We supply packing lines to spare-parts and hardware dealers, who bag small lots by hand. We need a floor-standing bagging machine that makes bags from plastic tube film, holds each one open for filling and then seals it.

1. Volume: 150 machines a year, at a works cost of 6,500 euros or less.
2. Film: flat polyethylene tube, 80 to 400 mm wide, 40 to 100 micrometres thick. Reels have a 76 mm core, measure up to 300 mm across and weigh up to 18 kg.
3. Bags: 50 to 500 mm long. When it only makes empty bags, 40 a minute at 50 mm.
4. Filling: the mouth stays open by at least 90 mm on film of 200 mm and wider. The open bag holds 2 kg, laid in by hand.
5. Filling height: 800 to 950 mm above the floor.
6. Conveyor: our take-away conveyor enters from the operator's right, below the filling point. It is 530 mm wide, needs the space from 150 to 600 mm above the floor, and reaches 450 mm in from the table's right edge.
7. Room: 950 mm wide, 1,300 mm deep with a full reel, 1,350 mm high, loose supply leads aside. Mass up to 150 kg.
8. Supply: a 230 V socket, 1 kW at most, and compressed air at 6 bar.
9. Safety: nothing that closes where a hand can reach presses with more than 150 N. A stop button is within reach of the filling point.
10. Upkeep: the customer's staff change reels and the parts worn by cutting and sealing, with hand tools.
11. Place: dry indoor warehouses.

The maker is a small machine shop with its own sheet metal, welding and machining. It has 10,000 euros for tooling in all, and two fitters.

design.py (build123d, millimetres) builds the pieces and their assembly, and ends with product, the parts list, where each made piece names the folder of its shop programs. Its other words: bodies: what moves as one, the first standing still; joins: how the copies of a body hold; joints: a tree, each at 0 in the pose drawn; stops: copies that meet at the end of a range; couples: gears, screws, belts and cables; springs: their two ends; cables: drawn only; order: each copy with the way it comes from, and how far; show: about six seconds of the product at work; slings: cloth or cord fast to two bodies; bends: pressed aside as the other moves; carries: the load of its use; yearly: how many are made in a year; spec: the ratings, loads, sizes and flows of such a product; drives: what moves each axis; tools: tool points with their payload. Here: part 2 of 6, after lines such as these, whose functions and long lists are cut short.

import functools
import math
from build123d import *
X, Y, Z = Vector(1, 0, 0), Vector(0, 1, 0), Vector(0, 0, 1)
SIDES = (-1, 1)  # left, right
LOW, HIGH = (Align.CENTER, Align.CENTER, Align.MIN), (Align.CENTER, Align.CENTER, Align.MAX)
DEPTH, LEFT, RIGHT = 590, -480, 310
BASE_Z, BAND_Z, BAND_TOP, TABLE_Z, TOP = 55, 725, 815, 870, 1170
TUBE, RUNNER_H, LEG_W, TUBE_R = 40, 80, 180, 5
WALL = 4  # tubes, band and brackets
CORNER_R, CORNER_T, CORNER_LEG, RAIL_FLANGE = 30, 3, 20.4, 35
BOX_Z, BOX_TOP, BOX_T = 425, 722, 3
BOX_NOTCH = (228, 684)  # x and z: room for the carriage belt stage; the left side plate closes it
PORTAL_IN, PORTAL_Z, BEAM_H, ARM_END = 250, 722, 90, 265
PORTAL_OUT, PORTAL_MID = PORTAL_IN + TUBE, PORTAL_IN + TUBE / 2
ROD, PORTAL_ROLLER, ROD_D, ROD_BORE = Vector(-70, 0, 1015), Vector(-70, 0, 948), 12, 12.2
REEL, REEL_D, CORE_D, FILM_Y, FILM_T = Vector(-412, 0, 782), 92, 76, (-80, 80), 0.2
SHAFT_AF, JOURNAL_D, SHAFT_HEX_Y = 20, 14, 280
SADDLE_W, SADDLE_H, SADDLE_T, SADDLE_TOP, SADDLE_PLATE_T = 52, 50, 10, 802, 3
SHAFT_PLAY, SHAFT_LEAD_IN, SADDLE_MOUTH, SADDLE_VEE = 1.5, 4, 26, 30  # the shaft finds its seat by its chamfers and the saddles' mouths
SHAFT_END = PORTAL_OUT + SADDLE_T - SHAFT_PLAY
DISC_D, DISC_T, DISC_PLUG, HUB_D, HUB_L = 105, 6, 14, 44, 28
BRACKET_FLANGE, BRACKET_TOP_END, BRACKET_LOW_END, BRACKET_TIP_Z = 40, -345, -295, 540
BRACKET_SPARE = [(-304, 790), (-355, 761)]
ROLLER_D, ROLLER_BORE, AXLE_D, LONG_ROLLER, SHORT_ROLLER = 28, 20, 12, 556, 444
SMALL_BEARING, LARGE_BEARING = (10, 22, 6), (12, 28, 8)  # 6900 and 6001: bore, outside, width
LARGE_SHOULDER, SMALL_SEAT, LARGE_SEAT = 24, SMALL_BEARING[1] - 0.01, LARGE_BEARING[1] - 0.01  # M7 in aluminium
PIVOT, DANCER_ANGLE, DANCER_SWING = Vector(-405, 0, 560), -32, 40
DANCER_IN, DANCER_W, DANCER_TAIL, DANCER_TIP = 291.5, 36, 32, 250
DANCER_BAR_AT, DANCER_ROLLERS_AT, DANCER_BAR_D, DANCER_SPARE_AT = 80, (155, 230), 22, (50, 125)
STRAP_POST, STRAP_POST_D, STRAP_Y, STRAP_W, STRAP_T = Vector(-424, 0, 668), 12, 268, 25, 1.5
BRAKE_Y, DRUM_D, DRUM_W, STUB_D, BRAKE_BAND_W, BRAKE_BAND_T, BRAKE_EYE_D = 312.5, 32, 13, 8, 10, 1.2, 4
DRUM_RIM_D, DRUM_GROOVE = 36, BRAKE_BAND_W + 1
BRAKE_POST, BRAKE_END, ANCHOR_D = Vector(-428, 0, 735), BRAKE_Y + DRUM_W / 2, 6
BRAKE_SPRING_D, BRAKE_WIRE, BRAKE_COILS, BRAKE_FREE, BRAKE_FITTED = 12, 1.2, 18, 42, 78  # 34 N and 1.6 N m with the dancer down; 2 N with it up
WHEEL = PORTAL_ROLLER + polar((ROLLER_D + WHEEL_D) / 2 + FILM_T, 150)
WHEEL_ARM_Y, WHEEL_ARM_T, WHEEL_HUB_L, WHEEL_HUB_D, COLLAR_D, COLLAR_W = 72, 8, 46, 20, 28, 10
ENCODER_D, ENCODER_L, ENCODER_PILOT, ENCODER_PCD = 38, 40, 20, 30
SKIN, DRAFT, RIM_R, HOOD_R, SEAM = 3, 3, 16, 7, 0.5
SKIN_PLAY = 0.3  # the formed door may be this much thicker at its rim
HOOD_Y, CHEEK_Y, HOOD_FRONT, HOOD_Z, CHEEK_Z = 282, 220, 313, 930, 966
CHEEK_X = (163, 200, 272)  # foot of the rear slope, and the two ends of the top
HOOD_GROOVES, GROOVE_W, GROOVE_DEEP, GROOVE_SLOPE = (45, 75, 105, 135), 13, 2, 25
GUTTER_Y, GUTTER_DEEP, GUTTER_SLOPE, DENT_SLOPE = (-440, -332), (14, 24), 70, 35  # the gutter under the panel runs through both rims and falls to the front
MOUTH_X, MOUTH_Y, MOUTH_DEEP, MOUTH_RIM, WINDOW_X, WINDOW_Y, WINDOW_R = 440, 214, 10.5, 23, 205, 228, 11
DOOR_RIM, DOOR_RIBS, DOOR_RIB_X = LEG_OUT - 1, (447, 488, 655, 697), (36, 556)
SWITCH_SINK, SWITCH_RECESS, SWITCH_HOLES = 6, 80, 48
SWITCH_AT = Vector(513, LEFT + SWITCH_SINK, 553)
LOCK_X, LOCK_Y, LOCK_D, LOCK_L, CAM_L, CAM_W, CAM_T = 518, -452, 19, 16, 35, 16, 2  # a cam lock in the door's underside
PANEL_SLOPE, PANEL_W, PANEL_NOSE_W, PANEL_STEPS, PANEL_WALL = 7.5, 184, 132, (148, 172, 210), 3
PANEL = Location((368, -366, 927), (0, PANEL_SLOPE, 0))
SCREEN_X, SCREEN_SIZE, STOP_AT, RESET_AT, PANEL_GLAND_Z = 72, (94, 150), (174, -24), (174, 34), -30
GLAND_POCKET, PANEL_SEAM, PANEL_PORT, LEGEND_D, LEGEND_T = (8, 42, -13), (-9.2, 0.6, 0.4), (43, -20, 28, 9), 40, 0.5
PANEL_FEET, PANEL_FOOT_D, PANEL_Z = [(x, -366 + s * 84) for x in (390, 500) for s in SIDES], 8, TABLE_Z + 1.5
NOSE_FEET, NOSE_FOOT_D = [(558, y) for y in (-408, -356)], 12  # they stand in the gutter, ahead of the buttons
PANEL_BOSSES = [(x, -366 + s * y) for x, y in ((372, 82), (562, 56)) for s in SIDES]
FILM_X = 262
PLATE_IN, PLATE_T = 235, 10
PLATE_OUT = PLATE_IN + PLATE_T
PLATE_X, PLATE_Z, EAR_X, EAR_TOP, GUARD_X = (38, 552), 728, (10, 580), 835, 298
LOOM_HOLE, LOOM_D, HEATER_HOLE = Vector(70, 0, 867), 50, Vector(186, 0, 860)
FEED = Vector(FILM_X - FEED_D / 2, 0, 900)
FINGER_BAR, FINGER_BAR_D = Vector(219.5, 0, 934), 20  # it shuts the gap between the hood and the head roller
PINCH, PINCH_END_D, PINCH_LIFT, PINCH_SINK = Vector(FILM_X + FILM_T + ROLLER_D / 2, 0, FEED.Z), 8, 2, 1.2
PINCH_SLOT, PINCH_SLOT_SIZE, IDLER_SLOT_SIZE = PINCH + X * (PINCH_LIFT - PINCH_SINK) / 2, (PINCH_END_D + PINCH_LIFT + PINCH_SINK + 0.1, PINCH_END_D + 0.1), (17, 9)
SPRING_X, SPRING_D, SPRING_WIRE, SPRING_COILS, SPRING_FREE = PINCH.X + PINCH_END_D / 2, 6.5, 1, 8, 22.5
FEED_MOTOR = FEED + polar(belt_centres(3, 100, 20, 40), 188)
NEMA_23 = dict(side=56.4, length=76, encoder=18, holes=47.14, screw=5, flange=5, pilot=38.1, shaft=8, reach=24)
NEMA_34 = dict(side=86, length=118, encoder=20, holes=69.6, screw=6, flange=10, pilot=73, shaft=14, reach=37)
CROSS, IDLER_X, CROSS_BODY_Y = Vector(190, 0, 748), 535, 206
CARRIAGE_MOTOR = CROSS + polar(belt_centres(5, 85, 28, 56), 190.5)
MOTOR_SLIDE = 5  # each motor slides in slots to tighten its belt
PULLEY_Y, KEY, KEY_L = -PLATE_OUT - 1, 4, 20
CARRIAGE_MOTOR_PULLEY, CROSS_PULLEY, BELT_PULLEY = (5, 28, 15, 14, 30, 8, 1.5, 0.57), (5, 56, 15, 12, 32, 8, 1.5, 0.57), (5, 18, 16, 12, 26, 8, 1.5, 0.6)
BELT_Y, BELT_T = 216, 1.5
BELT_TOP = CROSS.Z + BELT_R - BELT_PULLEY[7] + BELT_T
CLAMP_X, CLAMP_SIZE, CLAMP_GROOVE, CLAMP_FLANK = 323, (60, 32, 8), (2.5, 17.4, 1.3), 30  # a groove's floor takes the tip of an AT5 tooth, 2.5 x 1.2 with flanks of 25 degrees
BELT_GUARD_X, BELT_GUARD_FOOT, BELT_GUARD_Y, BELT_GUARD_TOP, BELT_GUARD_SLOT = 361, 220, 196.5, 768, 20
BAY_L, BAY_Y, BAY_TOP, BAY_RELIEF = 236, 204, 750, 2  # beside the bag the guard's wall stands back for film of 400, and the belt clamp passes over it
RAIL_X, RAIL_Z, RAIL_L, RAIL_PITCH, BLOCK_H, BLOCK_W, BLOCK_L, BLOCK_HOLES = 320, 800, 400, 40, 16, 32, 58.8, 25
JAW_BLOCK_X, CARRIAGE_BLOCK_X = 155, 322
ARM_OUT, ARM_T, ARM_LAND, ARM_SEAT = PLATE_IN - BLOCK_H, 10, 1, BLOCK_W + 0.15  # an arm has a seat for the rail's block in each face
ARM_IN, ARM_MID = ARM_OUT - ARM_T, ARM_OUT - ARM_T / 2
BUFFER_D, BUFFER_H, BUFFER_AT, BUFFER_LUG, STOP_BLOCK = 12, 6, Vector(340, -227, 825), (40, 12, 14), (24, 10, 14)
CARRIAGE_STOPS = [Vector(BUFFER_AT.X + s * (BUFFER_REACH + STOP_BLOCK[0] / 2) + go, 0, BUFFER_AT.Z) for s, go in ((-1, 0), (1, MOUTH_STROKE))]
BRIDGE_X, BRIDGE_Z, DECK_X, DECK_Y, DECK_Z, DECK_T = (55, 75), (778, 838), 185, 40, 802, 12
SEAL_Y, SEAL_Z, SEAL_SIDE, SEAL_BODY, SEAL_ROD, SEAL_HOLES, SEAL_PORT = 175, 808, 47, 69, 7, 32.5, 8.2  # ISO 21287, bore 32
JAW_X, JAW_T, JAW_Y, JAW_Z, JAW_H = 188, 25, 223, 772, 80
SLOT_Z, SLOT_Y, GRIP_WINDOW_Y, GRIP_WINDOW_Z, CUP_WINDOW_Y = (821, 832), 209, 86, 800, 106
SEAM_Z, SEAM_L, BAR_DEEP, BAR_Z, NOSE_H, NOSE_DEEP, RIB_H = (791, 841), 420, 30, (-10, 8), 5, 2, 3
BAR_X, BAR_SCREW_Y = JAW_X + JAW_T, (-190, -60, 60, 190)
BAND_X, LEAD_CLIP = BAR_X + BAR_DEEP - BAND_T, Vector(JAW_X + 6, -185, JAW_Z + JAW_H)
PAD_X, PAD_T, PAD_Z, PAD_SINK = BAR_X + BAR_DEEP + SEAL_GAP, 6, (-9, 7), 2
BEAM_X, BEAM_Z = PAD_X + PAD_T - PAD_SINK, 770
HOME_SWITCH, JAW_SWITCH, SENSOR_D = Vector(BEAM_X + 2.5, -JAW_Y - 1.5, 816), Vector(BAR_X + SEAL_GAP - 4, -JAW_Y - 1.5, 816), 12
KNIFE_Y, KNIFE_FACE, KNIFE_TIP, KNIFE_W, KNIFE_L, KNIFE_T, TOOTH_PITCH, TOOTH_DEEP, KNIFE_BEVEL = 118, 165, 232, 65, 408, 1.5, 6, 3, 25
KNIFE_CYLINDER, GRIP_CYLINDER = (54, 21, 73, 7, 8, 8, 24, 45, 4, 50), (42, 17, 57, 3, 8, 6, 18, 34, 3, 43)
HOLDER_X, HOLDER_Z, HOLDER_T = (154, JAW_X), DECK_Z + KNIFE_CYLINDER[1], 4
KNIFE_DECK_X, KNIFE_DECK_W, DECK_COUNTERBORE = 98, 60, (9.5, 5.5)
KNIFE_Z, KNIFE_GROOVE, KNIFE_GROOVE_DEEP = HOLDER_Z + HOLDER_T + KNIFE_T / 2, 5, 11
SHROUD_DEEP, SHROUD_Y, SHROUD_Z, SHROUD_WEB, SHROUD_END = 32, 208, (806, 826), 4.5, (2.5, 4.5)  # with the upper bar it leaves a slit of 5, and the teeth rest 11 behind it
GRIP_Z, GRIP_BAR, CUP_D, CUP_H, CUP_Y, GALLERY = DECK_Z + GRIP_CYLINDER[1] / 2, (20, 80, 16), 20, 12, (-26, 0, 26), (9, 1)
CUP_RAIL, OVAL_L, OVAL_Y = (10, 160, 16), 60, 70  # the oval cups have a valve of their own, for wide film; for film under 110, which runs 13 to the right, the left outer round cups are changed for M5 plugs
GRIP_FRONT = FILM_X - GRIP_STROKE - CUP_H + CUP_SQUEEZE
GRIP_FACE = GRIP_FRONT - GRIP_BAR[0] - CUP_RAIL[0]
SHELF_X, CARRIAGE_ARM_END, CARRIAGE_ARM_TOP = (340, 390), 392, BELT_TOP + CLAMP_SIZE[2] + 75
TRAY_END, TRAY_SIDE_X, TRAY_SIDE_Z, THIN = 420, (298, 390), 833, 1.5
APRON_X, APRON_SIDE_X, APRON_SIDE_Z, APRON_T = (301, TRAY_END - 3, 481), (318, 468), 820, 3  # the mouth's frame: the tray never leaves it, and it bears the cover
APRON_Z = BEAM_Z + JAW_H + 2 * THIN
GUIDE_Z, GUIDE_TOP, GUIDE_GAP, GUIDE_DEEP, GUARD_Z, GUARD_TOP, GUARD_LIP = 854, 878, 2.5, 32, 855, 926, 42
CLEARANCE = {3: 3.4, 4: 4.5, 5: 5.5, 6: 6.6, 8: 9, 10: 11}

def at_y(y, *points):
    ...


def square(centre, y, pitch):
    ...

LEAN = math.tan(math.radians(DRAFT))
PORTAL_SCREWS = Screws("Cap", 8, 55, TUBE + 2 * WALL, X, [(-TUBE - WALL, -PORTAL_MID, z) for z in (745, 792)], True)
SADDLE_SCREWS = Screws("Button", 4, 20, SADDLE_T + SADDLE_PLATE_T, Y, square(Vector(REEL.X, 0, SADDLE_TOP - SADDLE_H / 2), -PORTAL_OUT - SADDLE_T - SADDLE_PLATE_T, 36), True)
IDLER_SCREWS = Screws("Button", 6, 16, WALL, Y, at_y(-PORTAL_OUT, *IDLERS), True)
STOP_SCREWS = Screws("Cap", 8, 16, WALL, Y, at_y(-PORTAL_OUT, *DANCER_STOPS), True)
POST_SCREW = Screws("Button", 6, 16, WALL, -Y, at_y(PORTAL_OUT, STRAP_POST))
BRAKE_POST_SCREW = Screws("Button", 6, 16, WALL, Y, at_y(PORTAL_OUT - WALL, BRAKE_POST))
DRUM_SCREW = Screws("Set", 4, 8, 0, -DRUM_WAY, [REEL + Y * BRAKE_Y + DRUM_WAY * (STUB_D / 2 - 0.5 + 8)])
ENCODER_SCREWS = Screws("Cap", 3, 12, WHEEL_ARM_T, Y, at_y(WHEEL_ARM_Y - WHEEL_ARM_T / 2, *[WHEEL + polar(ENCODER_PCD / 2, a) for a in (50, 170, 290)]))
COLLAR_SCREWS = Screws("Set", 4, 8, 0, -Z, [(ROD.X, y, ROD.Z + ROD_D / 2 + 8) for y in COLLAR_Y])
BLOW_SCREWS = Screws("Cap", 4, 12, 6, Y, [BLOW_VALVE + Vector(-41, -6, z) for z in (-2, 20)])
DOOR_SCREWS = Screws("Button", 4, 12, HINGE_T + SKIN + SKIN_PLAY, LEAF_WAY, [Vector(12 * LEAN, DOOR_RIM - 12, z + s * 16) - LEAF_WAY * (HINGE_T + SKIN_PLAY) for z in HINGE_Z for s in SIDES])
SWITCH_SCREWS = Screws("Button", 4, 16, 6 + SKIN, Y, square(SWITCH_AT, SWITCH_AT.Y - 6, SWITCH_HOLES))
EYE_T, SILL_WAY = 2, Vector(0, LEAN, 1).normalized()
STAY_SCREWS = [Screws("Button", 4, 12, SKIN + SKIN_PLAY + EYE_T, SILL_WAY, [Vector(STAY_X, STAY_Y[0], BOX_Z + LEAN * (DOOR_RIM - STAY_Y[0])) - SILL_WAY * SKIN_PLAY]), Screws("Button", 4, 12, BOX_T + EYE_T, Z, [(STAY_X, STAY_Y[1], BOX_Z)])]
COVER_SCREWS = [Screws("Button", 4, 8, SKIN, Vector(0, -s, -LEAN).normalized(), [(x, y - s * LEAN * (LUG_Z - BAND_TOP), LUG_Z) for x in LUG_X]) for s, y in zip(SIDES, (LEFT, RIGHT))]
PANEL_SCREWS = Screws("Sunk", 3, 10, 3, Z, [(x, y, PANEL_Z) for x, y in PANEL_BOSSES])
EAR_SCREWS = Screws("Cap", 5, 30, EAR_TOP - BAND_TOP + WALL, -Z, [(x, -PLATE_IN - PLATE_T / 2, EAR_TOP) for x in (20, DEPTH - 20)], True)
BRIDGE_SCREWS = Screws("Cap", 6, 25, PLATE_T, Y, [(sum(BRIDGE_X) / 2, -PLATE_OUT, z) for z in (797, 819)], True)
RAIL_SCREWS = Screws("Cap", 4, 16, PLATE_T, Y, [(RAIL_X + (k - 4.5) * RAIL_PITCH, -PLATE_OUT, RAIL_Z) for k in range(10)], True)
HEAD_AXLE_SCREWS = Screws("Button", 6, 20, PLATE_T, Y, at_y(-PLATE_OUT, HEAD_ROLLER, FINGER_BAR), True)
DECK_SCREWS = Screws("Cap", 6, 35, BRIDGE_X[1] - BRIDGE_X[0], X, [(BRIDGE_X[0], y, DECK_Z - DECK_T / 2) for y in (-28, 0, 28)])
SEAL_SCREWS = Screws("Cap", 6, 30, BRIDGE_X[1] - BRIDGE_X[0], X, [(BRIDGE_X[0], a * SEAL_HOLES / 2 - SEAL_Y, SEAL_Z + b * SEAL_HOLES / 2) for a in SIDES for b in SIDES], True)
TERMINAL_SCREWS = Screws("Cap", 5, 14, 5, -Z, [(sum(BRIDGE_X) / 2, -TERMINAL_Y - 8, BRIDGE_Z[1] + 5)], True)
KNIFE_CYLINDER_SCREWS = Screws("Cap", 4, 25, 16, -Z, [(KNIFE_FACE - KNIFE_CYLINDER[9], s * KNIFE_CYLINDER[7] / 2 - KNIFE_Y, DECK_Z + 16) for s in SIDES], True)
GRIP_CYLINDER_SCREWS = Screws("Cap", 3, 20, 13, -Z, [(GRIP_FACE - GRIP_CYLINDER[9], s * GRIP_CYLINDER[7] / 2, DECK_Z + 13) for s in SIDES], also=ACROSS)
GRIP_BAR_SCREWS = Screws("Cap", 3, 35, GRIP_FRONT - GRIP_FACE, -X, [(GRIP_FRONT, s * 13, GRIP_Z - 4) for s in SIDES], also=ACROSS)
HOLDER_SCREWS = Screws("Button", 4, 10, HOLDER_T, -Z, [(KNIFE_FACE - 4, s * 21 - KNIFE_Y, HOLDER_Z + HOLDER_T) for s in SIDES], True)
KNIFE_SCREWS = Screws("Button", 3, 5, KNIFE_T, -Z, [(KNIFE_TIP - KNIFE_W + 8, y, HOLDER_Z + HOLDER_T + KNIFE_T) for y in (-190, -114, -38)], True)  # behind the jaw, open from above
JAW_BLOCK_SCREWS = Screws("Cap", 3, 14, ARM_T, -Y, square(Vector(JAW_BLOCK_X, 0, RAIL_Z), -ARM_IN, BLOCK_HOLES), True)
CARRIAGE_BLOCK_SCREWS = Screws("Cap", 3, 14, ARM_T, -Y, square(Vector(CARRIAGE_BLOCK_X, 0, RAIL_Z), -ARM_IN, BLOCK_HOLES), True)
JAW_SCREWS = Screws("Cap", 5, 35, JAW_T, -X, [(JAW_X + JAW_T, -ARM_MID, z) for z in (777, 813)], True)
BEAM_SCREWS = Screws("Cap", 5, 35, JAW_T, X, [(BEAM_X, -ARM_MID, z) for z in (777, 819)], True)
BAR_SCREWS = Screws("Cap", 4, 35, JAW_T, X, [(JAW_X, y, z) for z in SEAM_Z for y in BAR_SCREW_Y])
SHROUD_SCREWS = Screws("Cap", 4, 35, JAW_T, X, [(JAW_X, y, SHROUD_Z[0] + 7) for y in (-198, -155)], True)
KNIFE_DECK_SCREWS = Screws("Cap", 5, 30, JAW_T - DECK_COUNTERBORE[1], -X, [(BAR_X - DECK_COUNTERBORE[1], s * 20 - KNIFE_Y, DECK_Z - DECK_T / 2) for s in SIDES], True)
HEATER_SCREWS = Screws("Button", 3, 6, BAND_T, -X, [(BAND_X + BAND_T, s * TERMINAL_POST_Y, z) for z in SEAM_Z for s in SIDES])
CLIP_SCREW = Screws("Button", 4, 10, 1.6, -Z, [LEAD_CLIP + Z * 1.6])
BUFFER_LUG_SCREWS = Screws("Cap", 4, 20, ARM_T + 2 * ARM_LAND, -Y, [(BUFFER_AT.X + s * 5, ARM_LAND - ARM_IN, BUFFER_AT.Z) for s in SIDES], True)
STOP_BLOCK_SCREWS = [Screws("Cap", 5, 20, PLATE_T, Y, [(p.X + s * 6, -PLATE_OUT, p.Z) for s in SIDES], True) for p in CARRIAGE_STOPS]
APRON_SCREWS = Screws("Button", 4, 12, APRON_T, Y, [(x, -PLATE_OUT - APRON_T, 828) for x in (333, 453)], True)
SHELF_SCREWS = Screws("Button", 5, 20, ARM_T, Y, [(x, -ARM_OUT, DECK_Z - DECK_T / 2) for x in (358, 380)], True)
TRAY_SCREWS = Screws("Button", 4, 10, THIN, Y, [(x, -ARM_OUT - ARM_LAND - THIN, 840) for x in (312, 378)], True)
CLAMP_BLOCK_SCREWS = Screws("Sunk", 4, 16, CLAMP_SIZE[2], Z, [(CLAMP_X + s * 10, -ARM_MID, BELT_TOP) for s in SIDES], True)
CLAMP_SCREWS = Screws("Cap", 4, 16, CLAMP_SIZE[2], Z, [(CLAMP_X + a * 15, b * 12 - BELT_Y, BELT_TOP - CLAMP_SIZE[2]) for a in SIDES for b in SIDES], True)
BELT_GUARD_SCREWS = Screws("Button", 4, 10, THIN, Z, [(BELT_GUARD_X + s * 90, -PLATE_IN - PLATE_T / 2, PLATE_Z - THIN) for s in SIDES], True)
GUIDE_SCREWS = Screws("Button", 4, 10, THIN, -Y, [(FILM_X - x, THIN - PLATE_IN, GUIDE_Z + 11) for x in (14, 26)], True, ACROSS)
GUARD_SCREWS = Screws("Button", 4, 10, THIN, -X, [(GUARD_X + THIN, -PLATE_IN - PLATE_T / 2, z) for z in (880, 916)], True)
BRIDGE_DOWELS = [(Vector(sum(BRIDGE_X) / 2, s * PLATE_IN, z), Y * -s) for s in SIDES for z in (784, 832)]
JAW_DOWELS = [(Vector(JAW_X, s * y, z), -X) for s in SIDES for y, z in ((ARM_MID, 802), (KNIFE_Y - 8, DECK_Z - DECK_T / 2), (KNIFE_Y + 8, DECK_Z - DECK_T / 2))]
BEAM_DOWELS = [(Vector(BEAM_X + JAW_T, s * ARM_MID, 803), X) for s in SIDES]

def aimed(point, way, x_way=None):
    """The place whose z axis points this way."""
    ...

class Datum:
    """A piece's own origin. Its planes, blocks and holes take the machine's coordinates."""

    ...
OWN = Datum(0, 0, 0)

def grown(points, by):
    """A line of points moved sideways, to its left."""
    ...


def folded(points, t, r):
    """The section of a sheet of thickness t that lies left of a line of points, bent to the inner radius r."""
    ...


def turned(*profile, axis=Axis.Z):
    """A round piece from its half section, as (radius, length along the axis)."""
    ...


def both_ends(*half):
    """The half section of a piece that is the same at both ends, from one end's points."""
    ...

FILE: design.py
def roller(length):
    """A tube with a seat for a 6900 bearing in each end."""
    half, r, seat = length / 2, ROLLER_D / 2, SMALL_SEAT / 2
    floor = half - SMALL_BEARING[2] - 1
    return turned(*both_ends((r, half - 0.5), (r - 0.5, half), (seat + 0.5, half), (seat, half - 0.5), (seat, floor), (ROLLER_BORE / 2, floor)))


def make_long_roller():
    return roller(LONG_ROLLER)


def make_short_roller():
    return roller(SHORT_ROLLER)


def tapped_bar(d, half, ends=SIDES):
    """A round bar along z with M6 in its ends."""
    with BuildPart() as bar:
        Cylinder(d / 2, 2 * half)
        chamfer(bar.edges().filter_by(GeomType.CIRCLE), 0.5)
        for s in ends:
            Datum(0, 0, 0).thread(6, [(0, 0, s * half)], Z * -s, 14)
    return bar.part


def make_portal_rod():
    return tapped_bar(ROD_D, PLATE_IN)


def make_dancer_bar():
    return tapped_bar(DANCER_BAR_D, DANCER_IN)


POST_L = PORTAL_OUT - WALL - STRAP_Y + STRAP_W / 2 + 2


def make_band_post():
    return tapped_bar(STRAP_POST_D, POST_L / 2, (1,))


def make_brake_post():
    return tapped_bar(STRAP_POST_D, (BRAKE_END - PORTAL_OUT) / 2, (1,))


def make_finger_bar():
    return tapped_bar(FINGER_BAR_D, PLATE_IN)


WHEEL_ARM = Datum(ROD.X, WHEEL_ARM_Y, ROD.Z)


def make_wheel_arm():
    o = WHEEL_ARM
    with BuildPart() as arm:
        with BuildSketch(o.side(WHEEL_ARM_Y)):
            with Locations((ROD.X, ROD.Z)):
                Circle(COLLAR_D / 2)
            with Locations((WHEEL.X, WHEEL.Z)):
                Circle(ENCODER_D / 2 + 1)
            with Locations(Location(((ROD.X + WHEEL.X) / 2, (ROD.Z + WHEEL.Z) / 2), math.degrees(math.atan2(ROD.Z - WHEEL.Z, ROD.X - WHEEL.X)))):
                Rectangle((ROD - WHEEL).length, COLLAR_D - 6)
        extrude(amount=WHEEL_ARM_T / 2, both=True)
        o.holes(WHEEL_HUB_D, at_y(WHEEL_ARM_Y - WHEEL_ARM_T, ROD), Y, 2 * WHEEL_ARM_T)
        o.holes(ENCODER_PILOT, at_y(WHEEL_ARM_Y - WHEEL_ARM_T, WHEEL), Y, 2 * WHEEL_ARM_T)
        o.clear(ENCODER_SCREWS)
    return arm.part


def ring(outside, bore, length):
    half = length / 2
    return turned(*both_ends((outside / 2, half - 0.5), (outside / 2 - 0.5, half), (bore / 2 + 0.5, half), (bore / 2, half - 0.5)))


def make_wheel_hub():
    """It is pressed into the arm, 0.06 tight."""
    return ring(WHEEL_HUB_D + 0.06, ROD_BORE, WHEEL_HUB_L)


def make_rod_collar():
    with BuildPart() as collar:
        add(ring(COLLAR_D, ROD_BORE, COLLAR_W))
        Datum(0, 0, 0).holes(COLLAR_SCREWS.d, [(0, 0, 0)], X, COLLAR_D)
    return collar.part


# ---- Unwind
BRACKETS = {s: Datum(-TUBE, s * PORTAL_OUT, BAND_TOP) for s in SIDES}
SADDLE, SADDLE_PLATE = Datum(REEL.X, -PORTAL_OUT - SADDLE_T / 2, REEL.Z), Datum(REEL.X, -PORTAL_OUT - SADDLE_T - SADDLE_PLATE_T / 2, REEL.Z)
DANCER_ARM = Datum(PIVOT.X, -DANCER_IN - WALL / 2, PIVOT.Z)


def shaft_way(width):
    """The open slot that the reel's shaft drops into, with its flared mouth, seen from the side."""
    with BuildSketch() as way:
        with Locations((REEL.X, REEL.Z + SADDLE_H / 2)):
            SlotCenterToCenter(SADDLE_H, width, rotation=90)
        tip = SADDLE_TOP - SADDLE_MOUTH / 2 / math.tan(math.radians(SADDLE_VEE))
        Polygon((REEL.X, tip), (REEL.X + SADDLE_MOUTH / 2, SADDLE_TOP), (REEL.X - SADDLE_MOUTH / 2, SADDLE_TOP), align=None)
    return way.sketch


def bracket(s):
    o, bend, rear = BRACKETS[s], 2 * WALL, REEL.X - SADDLE_W / 2
    front, top, low = -TUBE - bend, BAND_TOP - bend, PORTAL_Z + bend
    web, edge = s * PORTAL_OUT, s * (PORTAL_OUT - BRACKET_FLANGE)
    with BuildPart() as part:
        with BuildSketch(o.side(web)) as outline:
            Polygon((front, low), (front, top), (BRACKET_TOP_END, top), (REEL.X + SADDLE_W / 2, SADDLE_TOP), (rear, SADDLE_TOP), (rear, 715), (PIVOT.X - 24, BRACKET_TIP_Z), (PIVOT.X + 22, BRACKET_TIP_Z), (BRACKET_LOW_END - 30, 715), (BRACKET_LOW_END - 10, low), align=None)
            fillet(outline.vertices().group_by(Axis.Y)[0], 8)
            add(shaft_way(JOURNAL_D + 4), mode=Mode.SUBTRACT)
        extrude(amount=WALL, dir=Y * -s)
        extrude(o.front(BRACKET_TOP_END) * folded([(edge, BAND_TOP), (web, BAND_TOP), (web, top - 1)][::-s], WALL, WALL), front - 2 - BRACKET_TOP_END, X)
        extrude(o.front(BRACKET_LOW_END) * folded([(edge, PORTAL_Z), (web, PORTAL_Z), (web, low + 1)][::s], WALL, WALL), front - 2 - BRACKET_LOW_END, X)
        extrude(o.plan(low + 2) * folded([(-TUBE, edge), (-TUBE, web), (front - 1, web)][::s], WALL, WALL), top - low - 4, Z)
        o.clear(PORTAL_SCREWS, IDLER_SCREWS, STOP_SCREWS, POST_SCREW, BRAKE_POST_SCREW)
        o.tap(SADDLE_SCREWS, BLOW_SCREWS, through=WALL)
        for d, points in ((8, [PIVOT]), (6.6, [Vector(x, 0, z) for x, z in BRACKET_SPARE])):
            o.holes(d, at_y(web, *points), Y * -s, WALL)
        o.holes(6.6, [(x, s * PORTAL_MID, BAND_TOP) for x in (-333, -260)], -Z, WALL)
    return part.part


def make_left_bracket():
    return bracket(-1)


def make_right_bracket():
    return bracket(1)


def make_saddle():
    """The reel shaft's open bearing."""
    o = SADDLE
    with BuildPart() as saddle:
        with BuildSketch(o.side(o.at.Y)):
            with Locations((REEL.X, SADDLE_TOP - SADDLE_H / 2)):
                Rectangle(SADDLE_W, SADDLE_H)
            add(Pos(0, 0.1) * shaft_way(JOURNAL_D + 0.2), mode=Mode.SUBTRACT)
        extrude(amount=SADDLE_T / 2, both=True)
        o.clear(SADDLE_SCREWS)
    return saddle.part


def saddle_plate(slot=0):
    o = SADDLE_PLATE
    with BuildPart() as plate:
        with BuildSketch(o.side(o.at.Y)):
            with Locations((REEL.X, SADDLE_TOP - SADDLE_H / 2)):
                RectangleRounded(SADDLE_W, SADDLE_H, 2)
            if slot:
                add(shaft_way(slot), mode=Mode.SUBTRACT)
        extrude(amount=SADDLE_PLATE_T / 2, both=True)
        o.clear(SADDLE_SCREWS)
    return plate.part


def make_saddle_plate():
    return saddle_plate()


def make_slotted_plate():  # the slot lets the brake's stub through
    return saddle_plate(STUB_D + 1)


STUB_FIT, STUB_SHOULDER = STUB_D - 0.05, JOURNAL_D - 3


def make_reel_shaft():
    r, stub = JOURNAL_D / 2, STUB_FIT / 2
    with BuildPart() as shaft:
        with BuildSketch():
            RegularPolygon(SHAFT_AF / 2, 6, major_radius=False)
        extrude(amount=SHAFT_HEX_Y, both=True)
        add(turned((0, -SHAFT_END), (r - SHAFT_LEAD_IN, -SHAFT_END), (r, SHAFT_LEAD_IN - SHAFT_END), (r, SHAFT_END - 1.5), (STUB_SHOULDER / 2, SHAFT_END), (stub, SHAFT_END), (stub, BRAKE_END - 0.5), (stub - 0.5, BRAKE_END), (0, BRAKE_END)))
        Datum(0, 0, 0).block((STUB_D / 2 - 0.5, r), (-r, r), (BRAKE_END - DRUM_W, BRAKE_END), Mode.SUBTRACT)  # flat for the drum's set screw
    return shaft.part


def make_brake_drum():
    """Two rims keep the band on it."""
    half, bore, rim = DRUM_W / 2, STUB_D / 2, DRUM_RIM_D / 2
    with BuildPart() as drum:
        add(turned((bore, 0.5 - half), (bore + 0.5, -half), *both_ends((DRUM_D / 2, DRUM_GROOVE / 2), (rim, DRUM_GROOVE / 2), (rim, half)), (bore, half)))
        Datum(0, 0, 0).holes(DRUM_SCREW.d, [(0, 0, 0)], X, DRUM_D)
    return drum.part


def make_brake_spring():
    return sleeve(BRAKE_SPRING_D, BRAKE_SPRING_D - 2 * BRAKE_WIRE, 0, BRAKE_FITTED)


LEVER_Z = DISC_T + HUB_L / 2


def make_reel_disc():
    """The face that meets the reel lies on z = 0; the plug fits a 76 mm core."""
    plug = CORE_D / 2 - 0.2
    with BuildPart() as disc:
        add(turned((0, -DISC_PLUG), (plug - 2, -DISC_PLUG), (plug, 2 - DISC_PLUG), (plug, 0), (DISC_D / 2, 0), (DISC_D / 2, DISC_T - 1), (DISC_D / 2 - 1, DISC_T), (HUB_D / 2, DISC_T), (HUB_D / 2, DISC_T + HUB_L - 1), (HUB_D / 2 - 1, DISC_T + HUB_L), (0, DISC_T + HUB_L)))
        with BuildSketch():
            RegularPolygon(SHAFT_AF / 2 + 0.1, 6, major_radius=False)
        extrude(amount=DISC_T + HUB_L, both=True, mode=Mode.SUBTRACT)
        Datum(0, 0, 0).holes(6, [(0, 0, LEVER_Z)], Y, HUB_D)
        Datum(0, 0, 0).holes(6.5, [(s * 30, 0, DISC_T) for s in SIDES], -Z, DISC_T + DISC_PLUG)
    return disc.part


def make_dancer_arm():
    """It lies along x, with its pivot on z."""
    with BuildPart() as arm:
        with BuildSketch() as outline:
            with Locations(((DANCER_TIP - DANCER_TAIL) / 2, 0)):
                RectangleRounded(DANCER_TIP + DANCER_TAIL, DANCER_W, 6)
            Circle(6, mode=Mode.SUBTRACT)  # seat of the bush
            with Locations(*[(s, 0) for s in (DANCER_BAR_AT, *DANCER_ROLLERS_AT)]):
                Circle(CLEARANCE[6] / 2, mode=Mode.SUBTRACT)
            with Locations(*[(s, 0) for s in DANCER_SPARE_AT]):
                Circle(CLEARANCE[4] / 2, mode=Mode.SUBTRACT)
        extrude(amount=WALL / 2, both=True)
    return arm.part


# ---- Covers
COVER, DOOR = Datum(0, 0, BAND_TOP), Datum(0, DOOR_RIM, BOX_Z)
LOCK = aimed(Vector(LOCK_X, LOCK_Y, BOX_Z + LEAN * (DOOR_RIM - LOCK_Y)) - SILL_WAY * SKIN_PLAY, SILL_WAY, X)


def dent(plane, us, vs, radius, deep, inset, slope=45):
    """A recess with sloping walls below the plane, in a skin's outer face or so far inside it."""
    grow = inset * math.tan(math.radians(slope / 2)) - deep / math.tan(math.radians(slope))
    with BuildPart() as recess:
        with BuildSketch(plane.offset(-deep - inset)):
            with Locations((sum(us) / 2, sum(vs) / 2)):
                RectangleRounded(us[1] - us[0] + 2 * grow, vs[1] - vs[0] + 2 * grow, radius + grow)
        extrude(amount=deep + 0.5, taper=slope - 90)
    return recess.part


def gutter(inset):
    """The hollow along the table's left side, open at both ends."""
    with BuildPart() as recess:
        for x, deep in zip((-5, DEPTH + 5), GUTTER_DEEP):
            floor, top = TABLE_Z - deep - inset, TABLE_Z + 5
            grow = {z: inset / math.sin(math.radians(GUTTER_SLOPE)) + (z - TABLE_Z) / math.tan(math.radians(GUTTER_SLOPE)) for z in (floor, top)}
            with BuildSketch(COVER.front(x)) as section:
                Polygon(*[(GUTTER_Y[s > 0] + s * grow[z], z) for s, z in ((-1, floor), (1, floor), (1, top), (-1, top))], align=None)
                fillet(section.vertices().group_by(Axis.Y)[0], HOOD_R + inset)
        loft(ruled=True)
    return recess.part


@functools.cache
def cover_form(inset, skirt=0):
    """The table cover with its feed hood as a solid, so far inside its outer face."""
    o, bottom = COVER, BAND_TOP - skirt
    with BuildPart() as hood:
        ridge = [(HOOD_FRONT + LEAN * (TABLE_Z - bottom), bottom), (HOOD_FRONT - LEAN * (HOOD_Z - TABLE_Z), HOOD_Z), (CHEEK_X[2], CHEEK_Z), (CHEEK_X[1], CHEEK_Z), (CHEEK_X[0], HOOD_Z), (LEAN * (HOOD_Z - BAND_TOP) + 0.5, HOOD_Z), (0.5 - LEAN * skirt, bottom)]
        outline = grown([(ridge[0][0] + LEAN, bottom - 1), *ridge[1:-1], (ridge[-1][0] - LEAN, bottom - 1)], inset)
        with BuildSketch(o.side(0)):
            Polygon(*outline, align=None)
        extrude(amount=HOOD_Y + 10, both=True)
        with BuildSketch(o.front(0)):  # drafted flanks
            Polygon(*[(s * (HOOD_Y - inset - LEAN * (z - TABLE_Z)), z) for s, z in ((-1, bottom), (1, bottom), (1, TOP), (-1, TOP))], align=None)
        extrude(amount=DEPTH, both=True, mode=Mode.INTERSECT)
        with BuildSketch(o.front(0)):  # the gap between the cheeks
            Polygon(*[(s * (CHEEK_Y + inset + LEAN * (z - HOOD_Z)), z) for s, z in ((-1, HOOD_Z - inset), (1, HOOD_Z - inset), (1, TOP), (-1, TOP))], align=None)
        extrude(amount=DEPTH, both=True, mode=Mode.SUBTRACT)
        flanks = [f for f in hood.faces() if abs(f.normal_at().Y) > 0.9 and abs(f.center().Y) > HOOD_Y - 20]
        rear = hood.faces().sort_by(Axis.X)[0]
        fillet([e for f in (*flanks, rear) for e in f.edges() if e.center().Z > 10 - skirt], HOOD_R - inset)
        cheeks = [f for f in hood.faces().filter_by(GeomType.PLANE) if abs(f.normal_at().Y) > 0.9 and abs(f.center().Y) < CHEEK_Y + 10]
        fillet([e for f in cheeks for e in f.edges() if e.center().Z > HOOD_Z - BAND_TOP + 1 and e.center().X < CHEEK_X[2]], HOOD_R - inset)
        for x in HOOD_GROOVES:
            add(dent(o.plan(HOOD_Z), (x - GROOVE_W / 2, x + GROOVE_W / 2), (20 - CHEEK_Y, CHEEK_Y - 20), GROOVE_W / 2 - 1, GROOVE_DEEP, inset, GROOVE_SLOPE), mode=Mode.SUBTRACT)
    with BuildPart() as form:
        with BuildSketch(o.plan(bottom)):
            with Locations((DEPTH / 2, (LEFT + RIGHT) / 2)):
                grow = LEAN * skirt - inset
                RectangleRounded(DEPTH + 2 * grow, RIGHT - LEFT + 2 * grow, CORNER_R + grow)
        extrude(amount=TABLE_Z - inset - bottom, taper=DRAFT)
        fillet(form.faces().sort_by(Axis.Z)[-1].edges(), RIM_R - inset)
        add(gutter(inset), mode=Mode.SUBTRACT)
        fillet(form.edges(Select.NEW), HOOD_R - inset)
        add(dent(o.plan(TABLE_Z), (FILM_X, MOUTH_X + MOUTH_RIM), (-MOUTH_Y - MOUTH_RIM, MOUTH_Y + MOUTH_RIM), WINDOW_R + MOUTH_RIM, MOUTH_DEEP, inset, DENT_SLOPE), mode=Mode.SUBTRACT)
        add(hood.part)
    return form.part


def cover_window():
    """The opening over the rollers and the bag's mouth, seen from above."""
    with BuildSketch() as window:
        Polygon(*[(x, s * y) for s in SIDES for x, y in ((WINDOW_X, WINDOW_Y), (HOOD_FRONT + 26, WINDOW_Y), (HOOD_FRONT + 52, MOUTH_Y), (MOUTH_X, MOUTH_Y))[::-s]], align=None)
        fillet(window.vertices(), WINDOW_R)
    return window.sketch


def make_table_cover():
    o = COVER
    with BuildPart() as cover:
        add(cover_form(0))
        add(cover_form(SKIN, 10), mode=Mode.SUBTRACT)
        extrude(o.plan(BAND_TOP) * cover_window(), TOP - BAND_TOP, Z, mode=Mode.SUBTRACT)
        o.block((-1, DEPTH + 1), (LEFT - 1, RIGHT + 1), (BAND_TOP, BAND_TOP + SEAM), Mode.SUBTRACT)
        o.clear(*COVER_SCREWS)
    return cover.part


@functools.cache
def door_form(inset, skirt=0):
    """The door as a solid, so far inside its outer face."""
    o, rim = DOOR, DOOR_RIM + skirt
    with BuildPart() as form:
        with BuildSketch(o.side(rim)):
            with Locations((DEPTH / 2, (BOX_Z + BOX_TOP) / 2)):
                Rectangle(DEPTH + 2 * (LEAN * skirt - inset), BOX_TOP - BOX_Z + 2 * (LEAN * skirt - inset))
        extrude(amount=rim - LEFT - inset, taper=DRAFT)
        fillet(form.faces().sort_by(Axis.Y)[0].edges().filter_by(Axis.Z), CORNER_R - inset)
        fillet([e for f in form.faces().sort_by(Axis.Z)[::len(form.faces()) - 1] for e in f.edges() if e.center().Y < skirt - 1], HOOD_R - inset)
        for z in DOOR_RIBS:
            add(dent(o.side(LEFT), DOOR_RIB_X, (z - GROOVE_W / 2, z + GROOVE_W / 2), GROOVE_W / 2 - 1, GROOVE_DEEP + 1, inset), mode=Mode.SUBTRACT)
        add(dent(o.side(LEFT), *[(c - SWITCH_RECESS / 2, c + SWITCH_RECESS / 2) for c in (SWITCH_AT.X, SWITCH_AT.Z)], SWITCH_SINK + 3, SWITCH_SINK, inset), mode=Mode.SUBTRACT)
    return form.part


def make_door():
    o = DOOR
    with BuildPart() as door:
        add(door_form(0))
        add(door_form(SKIN, 10), mode=Mode.SUBTRACT)
        o.holes(12, [SWITCH_AT], Y, SKIN + 1)  # the main switch's spindle
        o.holes(LOCK_D + 0.25, [LOCK.position - SILL_WAY], SILL_WAY, SKIN + 2)
        o.clear(SWITCH_SCREWS, DOOR_SCREWS, STAY_SCREWS[0])
    return door.part


def panel_outline(inset):
    with BuildSketch() as outline:
        half = [(inset, PANEL_W / 2 - inset), (PANEL_STEPS[0] - inset / 2, PANEL_W / 2 - inset), (PANEL_STEPS[1] - inset / 2, PANEL_NOSE_W / 2 - inset), (PANEL_STEPS[2] - inset, PANEL_NOSE_W / 2 - inset)]
        Polygon(*[(x, -y) for x, y in half], *half[::-1], align=None)
        fillet(outline.vertices(), 5 - inset)
    return outline.sketch


def make_panel_housing():
    """Its face lies on z = 0."""
    floor = PANEL.inverse() * Plane.XY.offset(PANEL_Z + PANEL_WALL).location
    with BuildPart() as housing:
        extrude(panel_outline(0), 70, -Z)
        chamfer(housing.faces().sort_by(Axis.Z)[-1].edges(), 1.5)
        extrude(Pos(0, 0, -PANEL_WALL) * panel_outline(PANEL_WALL), 70, -Z, mode=Mode.SUBTRACT)
        bosses = [floor * Pos(x, y) for x, y in PANEL_BOSSES]
        with Locations(*[Pos(b.position.X + 2, b.position.Y, -1) for b in bosses]):  # for the base's screws
            Box(18, 15, 65, align=HIGH)
        deep, width, top = GLAND_POCKET
        OWN.block((1, deep + PANEL_WALL), (-width / 2 - PANEL_WALL, width / 2 + PANEL_WALL), (-70, -1))
        OWN.block((0, deep), (-width / 2, width / 2), (-70, top), Mode.SUBTRACT)
        level, width, deep = PANEL_SEAM
        extrude(Pos(0, 0, level) * (panel_outline(-1) - panel_outline(deep)), width, -Z, mode=Mode.SUBTRACT)
        split(bisect_by=Plane(floor), keep=Keep.TOP)
        with Locations(*bosses):
            Cylinder(2, 9, align=LOW, mode=Mode.SUBTRACT)  # seats of M3 heat-set inserts
        with BuildSketch():
            with Locations((SCREEN_X, 0)):
                RectangleRounded(*SCREEN_SIZE, 2)
            with Locations(STOP_AT, RESET_AT):
                Circle(22.3 / 2)
        extrude(amount=-PANEL_WALL, mode=Mode.SUBTRACT)
        OWN.holes(20.3, [(GLAND_POCKET[0], 0, PANEL_GLAND_Z)], X, PANEL_WALL)
        with BuildSketch(Plane.YZ):  # two round vents
            for k in range(-3, 4):
                with Locations(*[(s * 48, PANEL_GLAND_Z + 4.5 * k) for s in SIDES]):
                    SlotOverall(2 * math.sqrt(16 ** 2 - (4.5 * k) ** 2), 2)
        extrude(amount=PANEL_WALL, mode=Mode.SUBTRACT)
        for s in SIDES:  # vents in the flanks
            with BuildSketch(Plane.XZ.offset(s * PANEL_W / 2)):
                with Locations((75, -25)):
                    with GridLocations(32, 5, 3, 4):
                        SlotOverall(28, 2)
                if s > 0:  # the way to the display's data socket
                    with Locations(PANEL_PORT[:2]):
                        RectangleRounded(*PANEL_PORT[2:], 1)
            extrude(amount=-s * PANEL_WALL, mode=Mode.SUBTRACT)
    return housing.part


PANEL_BASE = Datum(PANEL.position.X, PANEL.position.Y, PANEL_Z)


def make_panel_base():
    o = PANEL_BASE
    with BuildPart() as base:
        extrude(Pos(-6, 0) * panel_outline(0), PANEL_WALL, Z)
        o.clear(PANEL_SCREWS)
        o.holes(CLEARANCE[4], [(x, y, PANEL_Z) for x, y in NOSE_FEET], Z, PANEL_WALL)
    return base.part


# ---- Head
PLATES = {s: Datum(FILM_X, s * PLATE_IN, BAND_TOP) for s in SIDES}
BRIDGE, DECK, SHELF = Datum(BRIDGE_X[1], 0, SEAL_Z), Datum(BRIDGE_X[1], 0, DECK_Z), Datum(SHELF_X[0], 0, DECK_Z)
JAW, BEAM = Datum(JAW_X, 0, JAW_Z), Datum(BEAM_X, 0, BEAM_Z)
JAW_ARM, CARRIAGE_ARM = Datum(JAW_BLOCK_X, -ARM_MID, RAIL_Z), Datum(CARRIAGE_BLOCK_X, -ARM_MID, RAIL_Z)
BAR, SHROUD, KNIFE_DECK = Datum(BAR_X, 0, SEAM_Z[0]), Datum(BAR_X, 0, SHROUD_Z[0]), Datum(JAW_X, -KNIFE_Y, DECK_Z)
BUFFER_MOUNT, STOP, APRON = Datum(BUFFER_AT), Datum(CARRIAGE_STOPS[0] - Y * (PLATE_IN - STOP_BLOCK[1] / 2)), Datum(APRON_X[1], 0, APRON_Z)
HOLDER, KNIFE, GRIPPER = Datum(KNIFE_FACE, 0, HOLDER_Z), Datum(KNIFE_TIP, 0, HOLDER_Z + HOLDER_T), Datum(GRIP_FACE, 0, GRIP_Z)
CLAMP_BLOCK, CLAMP = Datum(CLAMP_X, -BELT_Y, BELT_TOP), Datum(CLAMP_X, -BELT_Y, BELT_TOP)
TRAY, GUIDE, GUARD = Datum(FILM_X, 0, BEAM_Z + JAW_H), Datum(FILM_X, 0, GUIDE_Z), Datum(GUARD_X, 0, GUARD_Z)


def motor_slots():
    """Place and width of the slots for each motor's pilot and screws."""
    return [slot for centre, size in ((FEED_MOTOR, NEMA_23), (CARRIAGE_MOTOR, NEMA_34)) for slot in ((centre, size["pilot"] + 0.4), *[(p, CLEARANCE[size["screw"]]) for p in square(centre, 0, size["holes"])])]

def side_plate(s):
    o, face, out = PLATES[s], s * PLATE_IN, Y * s
    x0, x1 = PLATE_X
    bottom = [(x0, BOX_NOTCH[1] - 6), (BOX_NOTCH[0] + 4, BOX_NOTCH[1] - 6), (BOX_NOTCH[0] + 10, PLATE_Z)] if s < 0 else [(x0, PLATE_Z - 4), (193, PLATE_Z - 4), (215, PLATE_Z)]
    with BuildPart() as plate:
        with BuildSketch(o.side(face)):
            Polygon(*bottom, (x1, PLATE_Z), (x1, BAND_TOP), (EAR_X[1], BAND_TOP), (EAR_X[1], EAR_TOP), (GUARD_X, EAR_TOP), (GUARD_X, 930), (268, 958), (228, 958), (190, 920), (x0, 920), (x0, EAR_TOP), (EAR_X[0], EAR_TOP), (EAR_X[0], BAND_TOP), (x0, BAND_TOP), align=None)
            with Locations((IDLER_X, CROSS.Z)):  # the belt is tightened here
                SlotOverall(*IDLER_SLOT_SIZE, mode=Mode.SUBTRACT)
            with Locations((PINCH_SLOT.X, PINCH_SLOT.Z)):
                SlotOverall(*PINCH_SLOT_SIZE, mode=Mode.SUBTRACT)
            if s < 0:  # ways for tubes and leads
                with Locations((LOOM_HOLE.X, LOOM_HOLE.Z)):
                    Circle(LOOM_D / 2, mode=Mode.SUBTRACT)
                for centre, width in motor_slots():
                    with Locations((centre.X, centre.Z)):
                        SlotCenterToCenter(MOTOR_SLIDE, width, mode=Mode.SUBTRACT)
        extrude(amount=PLATE_T, dir=out)
        o.holes(LARGE_SEAT, at_y(face, FEED, CROSS), out, LARGE_BEARING[2])
        o.holes(LARGE_SHOULDER, at_y(face, FEED, CROSS), out, PLATE_T)
        o.clear(EAR_SCREWS, BRIDGE_SCREWS, RAIL_SCREWS, HEAD_AXLE_SCREWS, *STOP_BLOCK_SCREWS)
        o.dowelled(BRIDGE_DOWELS, through=PLATE_T)
        o.tap(GUIDE_SCREWS, APRON_SCREWS, through=PLATE_T)
        o.tap(GUARD_SCREWS, BELT_GUARD_SCREWS)
        o.holes(SPRING_D + 0.5, [(GUARD_X, s * (PLATE_IN + PLATE_T / 2), PINCH.Z)], -X, GUARD_X - PINCH.X)  # pinch spring
        if s < 0:
            o.holes(SENSOR_D, at_y(face, HOME_SWITCH, JAW_SWITCH), out, PLATE_T)
            o.holes(16, at_y(face, HEATER_HOLE), out, PLATE_T)  # gland of the bands' leads
    return plate.part


def make_left_side_plate():
    return side_plate(-1)


def make_right_side_plate():
    return side_plate(1)


def make_bridge():
    o = BRIDGE
    with BuildPart() as bridge:
        o.block(BRIDGE_X, (-PLATE_IN, PLATE_IN), BRIDGE_Z)
        o.clear(DECK_SCREWS, SEAL_SCREWS)
        o.tap(BRIDGE_SCREWS, TERMINAL_SCREWS)
        o.dowelled(BRIDGE_DOWELS)
    return bridge.part


def make_deck():
    o = DECK
    with BuildPart() as deck:
        o.block((BRIDGE_X[1], DECK_X), (-DECK_Y, DECK_Y), (DECK_Z - DECK_T, DECK_Z))
        o.tap(DECK_SCREWS)
        o.tap(GRIP_CYLINDER_SCREWS, through=DECK_T)
    return deck.part


def make_knife_deck():
    """It carries a cylinder of the knife on the jaw."""
    o = KNIFE_DECK
    with BuildPart() as deck:
        o.block((KNIFE_DECK_X, JAW_X), (-KNIFE_Y - KNIFE_DECK_W / 2, KNIFE_DECK_W / 2 - KNIFE_Y), (DECK_Z - DECK_T, DECK_Z))
        o.tap(KNIFE_DECK_SCREWS)
        o.dowelled(JAW_DOWELS)
        o.tap(KNIFE_CYLINDER_SCREWS, through=DECK_T)
    return deck.part


def make_shelf():
    o = SHELF
    with BuildPart() as shelf:
        o.block(SHELF_X, (-ARM_IN, ARM_IN), (DECK_Z - DECK_T, DECK_Z))
        o.tap(SHELF_SCREWS)
        o.tap(GRIP_CYLINDER_SCREWS, through=DECK_T)
    return shelf.part


def make_jaw_frame():
    """The knife and the rear gripper pass through its window."""
    o = JAW
    with BuildPart() as frame:
        o.block((JAW_X, JAW_X + JAW_T), (-JAW_Y, JAW_Y), (JAW_Z, JAW_Z + JAW_H))
        with BuildSketch(o.front(JAW_X)):
            with Locations((0, sum(SLOT_Z) / 2)):
                SlotOverall(2 * SLOT_Y, SLOT_Z[1] - SLOT_Z[0])
            with Locations((0, (GRIP_WINDOW_Z + SLOT_Z[1]) / 2)):
                RectangleRounded(2 * GRIP_WINDOW_Y, SLOT_Z[1] - GRIP_WINDOW_Z, 5.5)
        extrude(amount=JAW_T, mode=Mode.SUBTRACT)
        o.clear(JAW_SCREWS, BAR_SCREWS, SHROUD_SCREWS, KNIFE_DECK_SCREWS)
        o.holes(DECK_COUNTERBORE[0], [seat for seat, _ in KNIFE_DECK_SCREWS.spots], X, DECK_COUNTERBORE[1])
        o.dowelled(JAW_DOWELS, through=JAW_T)
        o.tap(CLIP_SCREW)
        o.thread(4, [(BAR_X, seat.Y, seat.Z) for seat, _ in HEATER_SCREWS.spots], -X, 10)  # the bands' terminals
        o.thread(8, [(JAW_X, s * SEAL_Y, SEAL_Z) for s in SIDES], X, 14)  # floating joints
    return frame.part


def make_front_beam():
    o = BEAM
    with BuildPart() as beam:
        o.block((BEAM_X, BEAM_X + JAW_T), (-JAW_Y, JAW_Y), (BEAM_Z, BEAM_Z + JAW_H))
        for z in SEAM_Z:  # seats of the pads
            o.block((BEAM_X, BEAM_X + PAD_SINK), (-JAW_Y, JAW_Y), (z + PAD_Z[0] - 0.1, z + PAD_Z[1] + 0.1), Mode.SUBTRACT)
        o.block((BEAM_X, BEAM_X + KNIFE_GROOVE_DEEP), (-JAW_Y, JAW_Y), (KNIFE_Z - KNIFE_GROOVE / 2, KNIFE_Z + KNIFE_GROOVE / 2), Mode.SUBTRACT)
        with BuildSketch(o.front(BEAM_X)):
            with Locations((0, GRIP_Z)):
                RectangleRounded(2 * CUP_WINDOW_Y, CUP_D + 2, 5.5)
        extrude(amount=JAW_T, mode=Mode.SUBTRACT)
        o.clear(BEAM_SCREWS)
        o.dowelled(BEAM_DOWELS, through=JAW_T)
    return beam.part


def arm_blank(o, xs, zs):
    """A flat bar with a seat for a rail's block in each face, so that it serves on both sides."""
    with BuildPart() as blank:
        o.block(xs, (-ARM_OUT - ARM_LAND, ARM_LAND - ARM_IN), zs)
        for ys in ((-ARM_OUT - ARM_LAND, -ARM_OUT), (-ARM_IN, ARM_LAND - ARM_IN)):
            o.block(xs, ys, (RAIL_Z - ARM_SEAT / 2, RAIL_Z + ARM_SEAT / 2), Mode.SUBTRACT)
    return blank.part


def make_jaw_arm():
    o = JAW_ARM
    with BuildPart() as arm:
        add(arm_blank(o, (JAW_BLOCK_X - 20, JAW_X), (JAW_Z - 2, JAW_Z + 48)))
        o.clear(JAW_BLOCK_SCREWS)
        o.tap(JAW_SCREWS)
        o.dowelled(JAW_DOWELS)
    return arm.part


def make_carriage_arm():
    o = CARRIAGE_ARM
    with BuildPart() as arm:
        add(arm_blank(o, (BEAM_X + JAW_T, CARRIAGE_ARM_END), (BELT_TOP + CLAMP_SIZE[2], CARRIAGE_ARM_TOP)))
        o.clear(CARRIAGE_BLOCK_SCREWS, SHELF_SCREWS, BUFFER_LUG_SCREWS)
        o.tap(BEAM_SCREWS, CLAMP_BLOCK_SCREWS)
        o.tap(TRAY_SCREWS, through=ARM_T + 2 * ARM_LAND)
        o.dowelled(BEAM_DOWELS)
    return arm.part


def make_buffer_lug():
    """It carries a buffer at each end, in line with the carriage's travel."""
    o, (length, width, height), face = BUFFER_MOUNT, BUFFER_LUG, -ARM_OUT - ARM_LAND
    with BuildPart() as lug:
        o.block([BUFFER_AT.X + s * length / 2 for s in SIDES], (face - width, face), [BUFFER_AT.Z + s * height / 2 for s in SIDES])
        o.tap(BUFFER_LUG_SCREWS, through=width)
        for s in SIDES:
            o.thread(4, [BUFFER_AT + X * s * length / 2], X * -s, 8)
    return lug.part


def make_stop_block():
    with BuildPart() as block:
        Box(*STOP_BLOCK)
        STOP.tap(STOP_BLOCK_SCREWS[0], through=STOP_BLOCK[1])
    return block.part


def make_heated_bar():
    o, front, z, ys = BAR, BAR_X + BAR_DEEP, SEAM_Z[0], (-SEAM_L / 2, SEAM_L / 2)
    with BuildPart() as bar:
        o.block((BAR_X, front - NOSE_DEEP), ys, (z + BAR_Z[0], z + BAR_Z[1]))
        o.block((BAR_X, BAND_X), ys, (z - NOSE_H / 2, z + NOSE_H / 2))  # the band's nose
        o.block((BAR_X, front), ys, (z + BAR_Z[0], z + BAR_Z[0] + RIB_H))  # the clamping rib
        o.tap(BAR_SCREWS)
    return bar.part


def make_knife_guard():
    """The lower lip of the knife's slit; it is hollowed for the cups, and its raised ends close the slit beside the blade."""
    o = SHROUD
    with BuildPart() as guard:
        with BuildSketch(o.front(BAR_X)):
            with Locations((0, sum(SHROUD_Z) / 2)):
                Rectangle(2 * SHROUD_Y, SHROUD_Z[1] - SHROUD_Z[0])
            with Locations((0, SHROUD_Z[1] - SHROUD_WEB)):
                Rectangle(2 * CUP_WINDOW_Y, SHROUD_Z[1] - SHROUD_Z[0], align=(Align.CENTER, Align.MAX), mode=Mode.SUBTRACT)
            with Locations(*[(s * (SHROUD_Y - SHROUD_END[0] / 2), SHROUD_Z[1]) for s in SIDES]):
                Rectangle(*SHROUD_END, align=(Align.CENTER, Align.MIN))
        extrude(amount=SHROUD_DEEP)
        o.tap(SHROUD_SCREWS)
    return guard.part


PAD_SECTION = [(0, PAD_Z[0]), (PAD_T, PAD_Z[0]), (PAD_T, PAD_Z[1]), (PAD_T - PAD_SINK, PAD_Z[1]), (0, PAD_Z[1] - PAD_T + PAD_SINK)]


def make_pressure_pad():
    """Its upper edge slopes, so that the film's end slides past."""
    with BuildPart() as pad:
        with BuildSketch(Plane.XZ):
            Polygon(*PAD_SECTION, align=None)
        extrude(amount=SEAM_L / 2, both=True)
    return pad.part


def make_knife_holder():
    o, half, neck = HOLDER, KNIFE_L / 2, KNIFE_Y + KNIFE_CYLINDER[0] / 2 + 3
    with BuildPart() as holder:
        with BuildSketch(o.plan(HOLDER_Z)) as outline:
            Polygon(*[(x, s * y) for s in SIDES for x, y in ((HOLDER_X[0], neck), (KNIFE_TIP - KNIFE_W, half), (HOLDER_X[1], half))[::-s]], align=None)
            fillet(outline.vertices(), 3)
        extrude(amount=HOLDER_T)
        o.clear(HOLDER_SCREWS)
        o.tap(KNIFE_SCREWS, through=HOLDER_T)
    return holder.part


def knife_edge(beyond=0):
    """The tips and roots of the teeth, with so many more at each end."""
    return [(0 if k % 2 else -TOOTH_DEEP, (k * TOOTH_PITCH - KNIFE_L) / 2) for k in range(-beyond, 2 * KNIFE_L // TOOTH_PITCH + 1 + beyond)]


def knife_blank():
    with BuildPart() as blank:
        with BuildSketch():
            Polygon((-KNIFE_W, KNIFE_L / 2), (-KNIFE_W, -KNIFE_L / 2), *knife_edge(), align=None)
        extrude(amount=KNIFE_T, dir=Z)
        KNIFE.clear(KNIFE_SCREWS)
    return blank.part


def make_knife():
    """Both flanks of each tooth are bevelled on the upper face."""
    with BuildPart() as knife:
        add(knife_blank())
        with BuildSketch():
            edge = knife_edge(1)
            Polygon(*edge[::-1], (KNIFE_W, edge[0][1]), (KNIFE_W, edge[-1][1]), align=None)
        back = KNIFE_T / math.tan(math.radians(KNIFE_BEVEL)) * math.hypot(1, 2 * TOOTH_DEEP / TOOTH_PITCH)
        extrude(amount=math.hypot(back, KNIFE_T), dir=(-back, 0, KNIFE_T), mode=Mode.SUBTRACT)
    return knife.part


GALLERY_AT = Vector(GRIP_FRONT - GALLERY[0], 0, GRIP_Z + GALLERY[1])
GRIP_BAR_AT, VACUUM_ELBOW_Y = Datum(GRIP_FACE + CUP_RAIL[0], 0, GRIP_Z), -GRIP_BAR[1] / 2 - 9.5


def make_gripper_bar():
    """A gallery from end to end joins the three cups."""
    o, half = GRIP_BAR_AT, GRIP_BAR[1] / 2
    with BuildPart() as bar:
        Box(*GRIP_BAR, align=(Align.MIN, Align.CENTER, Align.CENTER))
        o.holes(4.2, at_y(-half, GALLERY_AT), Y, 2 * half)
        for s in SIDES:
            o.holes(5, at_y(s * half, GALLERY_AT), Y * -s, 6)
        o.holes(5, [(GRIP_FRONT, y, GRIP_Z) for y in CUP_Y], -X, 6)
        o.holes(4.2, [(GRIP_FRONT, y, GRIP_Z) for y in CUP_Y], -X, GALLERY[0] + 2, pointed=True)
        o.clear(GRIP_BAR_SCREWS)
    return bar.part


def make_cup_rail():
    """It lies between slide and bar, and carries an oval cup at each end."""
    o = GRIPPER
    with BuildPart() as rail:
        Box(*CUP_RAIL, align=(Align.MIN, Align.CENTER, Align.CENTER))
        o.holes(5, [(GRIP_FACE, s * OVAL_Y, GRIP_Z) for s in SIDES], X, CUP_RAIL[0])
        o.holes(9.5, [(GRIP_FACE, VACUUM_ELBOW_Y, GALLERY_AT.Z)], X, CUP_RAIL[0])  # the bar's elbow
        o.clear(GRIP_BAR_SCREWS)
    return rail.part


def make_clamp_block():
    o = CLAMP_BLOCK
    with BuildPart() as block:
        Box(*CLAMP_SIZE, align=LOW)
        o.clear(CLAMP_BLOCK_SCREWS)
        o.tap(CLAMP_SCREWS, through=CLAMP_SIZE[2])
    return block.part


def clamp_grooves():
    pitch = BELT_PULLEY[0]
    return [(k + 0.5) * pitch - CLAMP_SIZE[0] / 2 for k in range(CLAMP_SIZE[0] // pitch)]


def make_belt_clamp():
    """Its grooves take six teeth of each end of the belt."""
    o = CLAMP
    with BuildPart() as clamp:
        Box(*CLAMP_SIZE, align=HIGH)
        Box(CLAMP_SIZE[0], BELT_PULLEY[2] + 1, BELT_T, align=HIGH, mode=Mode.SUBTRACT)
        width, length, deep = CLAMP_GROOVE
        for x in clamp_grooves():
            with BuildSketch(Plane.XY.offset(-BELT_T - deep)):
                with Locations((x, 0)):
                    SlotOverall(length, width, rotation=90)
            extrude(amount=BELT_T + deep, taper=-CLAMP_FLANK, mode=Mode.SUBTRACT)
        o.clear(CLAMP_SCREWS)
    return clamp.part


BELT_GUARD = Datum(BELT_GUARD_X, -PLATE_IN, PLATE_Z)


def make_belt_guard():
    """An angle under and beside a carriage belt and both its pulleys, with a bay for the bag between them."""
    o, floor, half = BELT_GUARD, (PLATE_Z - THIN, PLATE_Z), PLATE_X[1] - BELT_GUARD_X
    with BuildPart() as guard:
        o.block((BELT_GUARD_X - BELT_GUARD_FOOT / 2, BELT_GUARD_X + BELT_GUARD_FOOT / 2), (-PLATE_OUT, 1 - PLATE_IN), floor)
        section = folded([(0.5 - PLATE_IN, floor[0]), (-BELT_GUARD_Y, floor[0]), (-BELT_GUARD_Y, BELT_GUARD_TOP)], THIN, THIN)
        extrude(o.front(BELT_GUARD_X) * section, half, X, both=True)
        with BuildSketch(o.side(-BELT_GUARD_Y)):  # for the cross shaft, at either end
            with Locations(*[(BELT_GUARD_X + s * (BELT_GUARD_X - CROSS.X), BELT_GUARD_TOP) for s in SIDES]):
                SlotCenterToCenter(2 * (BELT_GUARD_TOP - CROSS.Z), BELT_GUARD_SLOT, rotation=90)
        extrude(amount=THIN, mode=Mode.SUBTRACT)
        o.block([BELT_GUARD_X + s * (BAY_L / 2 + BAY_RELIEF) for s in SIDES], (-BAY_Y - 3 * THIN, -BELT_GUARD_Y), (floor[0], BELT_GUARD_TOP), Mode.SUBTRACT)
        extrude(o.front(BELT_GUARD_X) * folded([(0.5 - PLATE_IN, floor[0]), (-BAY_Y, floor[0]), (-BAY_Y, BAY_TOP)], THIN, THIN), BAY_L / 2, X, both=True)
        o.clear(BELT_GUARD_SCREWS)
    return guard.part


SHAFT_LEFT, SHAFT_RIGHT = PULLEY_Y - 28, PLATE_OUT
FEED_LEFT = PULLEY_Y - 20
KEY_Y = [PULLEY_Y - 2 - KEY_L / 2, *[s * (PLATE_IN - 3 - KEY_L / 2) for s in SIDES]]


def stepped(left, right, *steps):
    """A shaft along y with 12 mm journals; steps are (radius, y) from its middle outward."""
    r = LARGE_BEARING[0] / 2
    end = lambda y: [(r, abs(y) - 0.5), (r - 0.5, abs(y)), (0, abs(y))]
    return turned(*[(a, -y) for a, y in (*steps, *end(left))][::-1], *steps, *end(right), axis=Axis.Y)
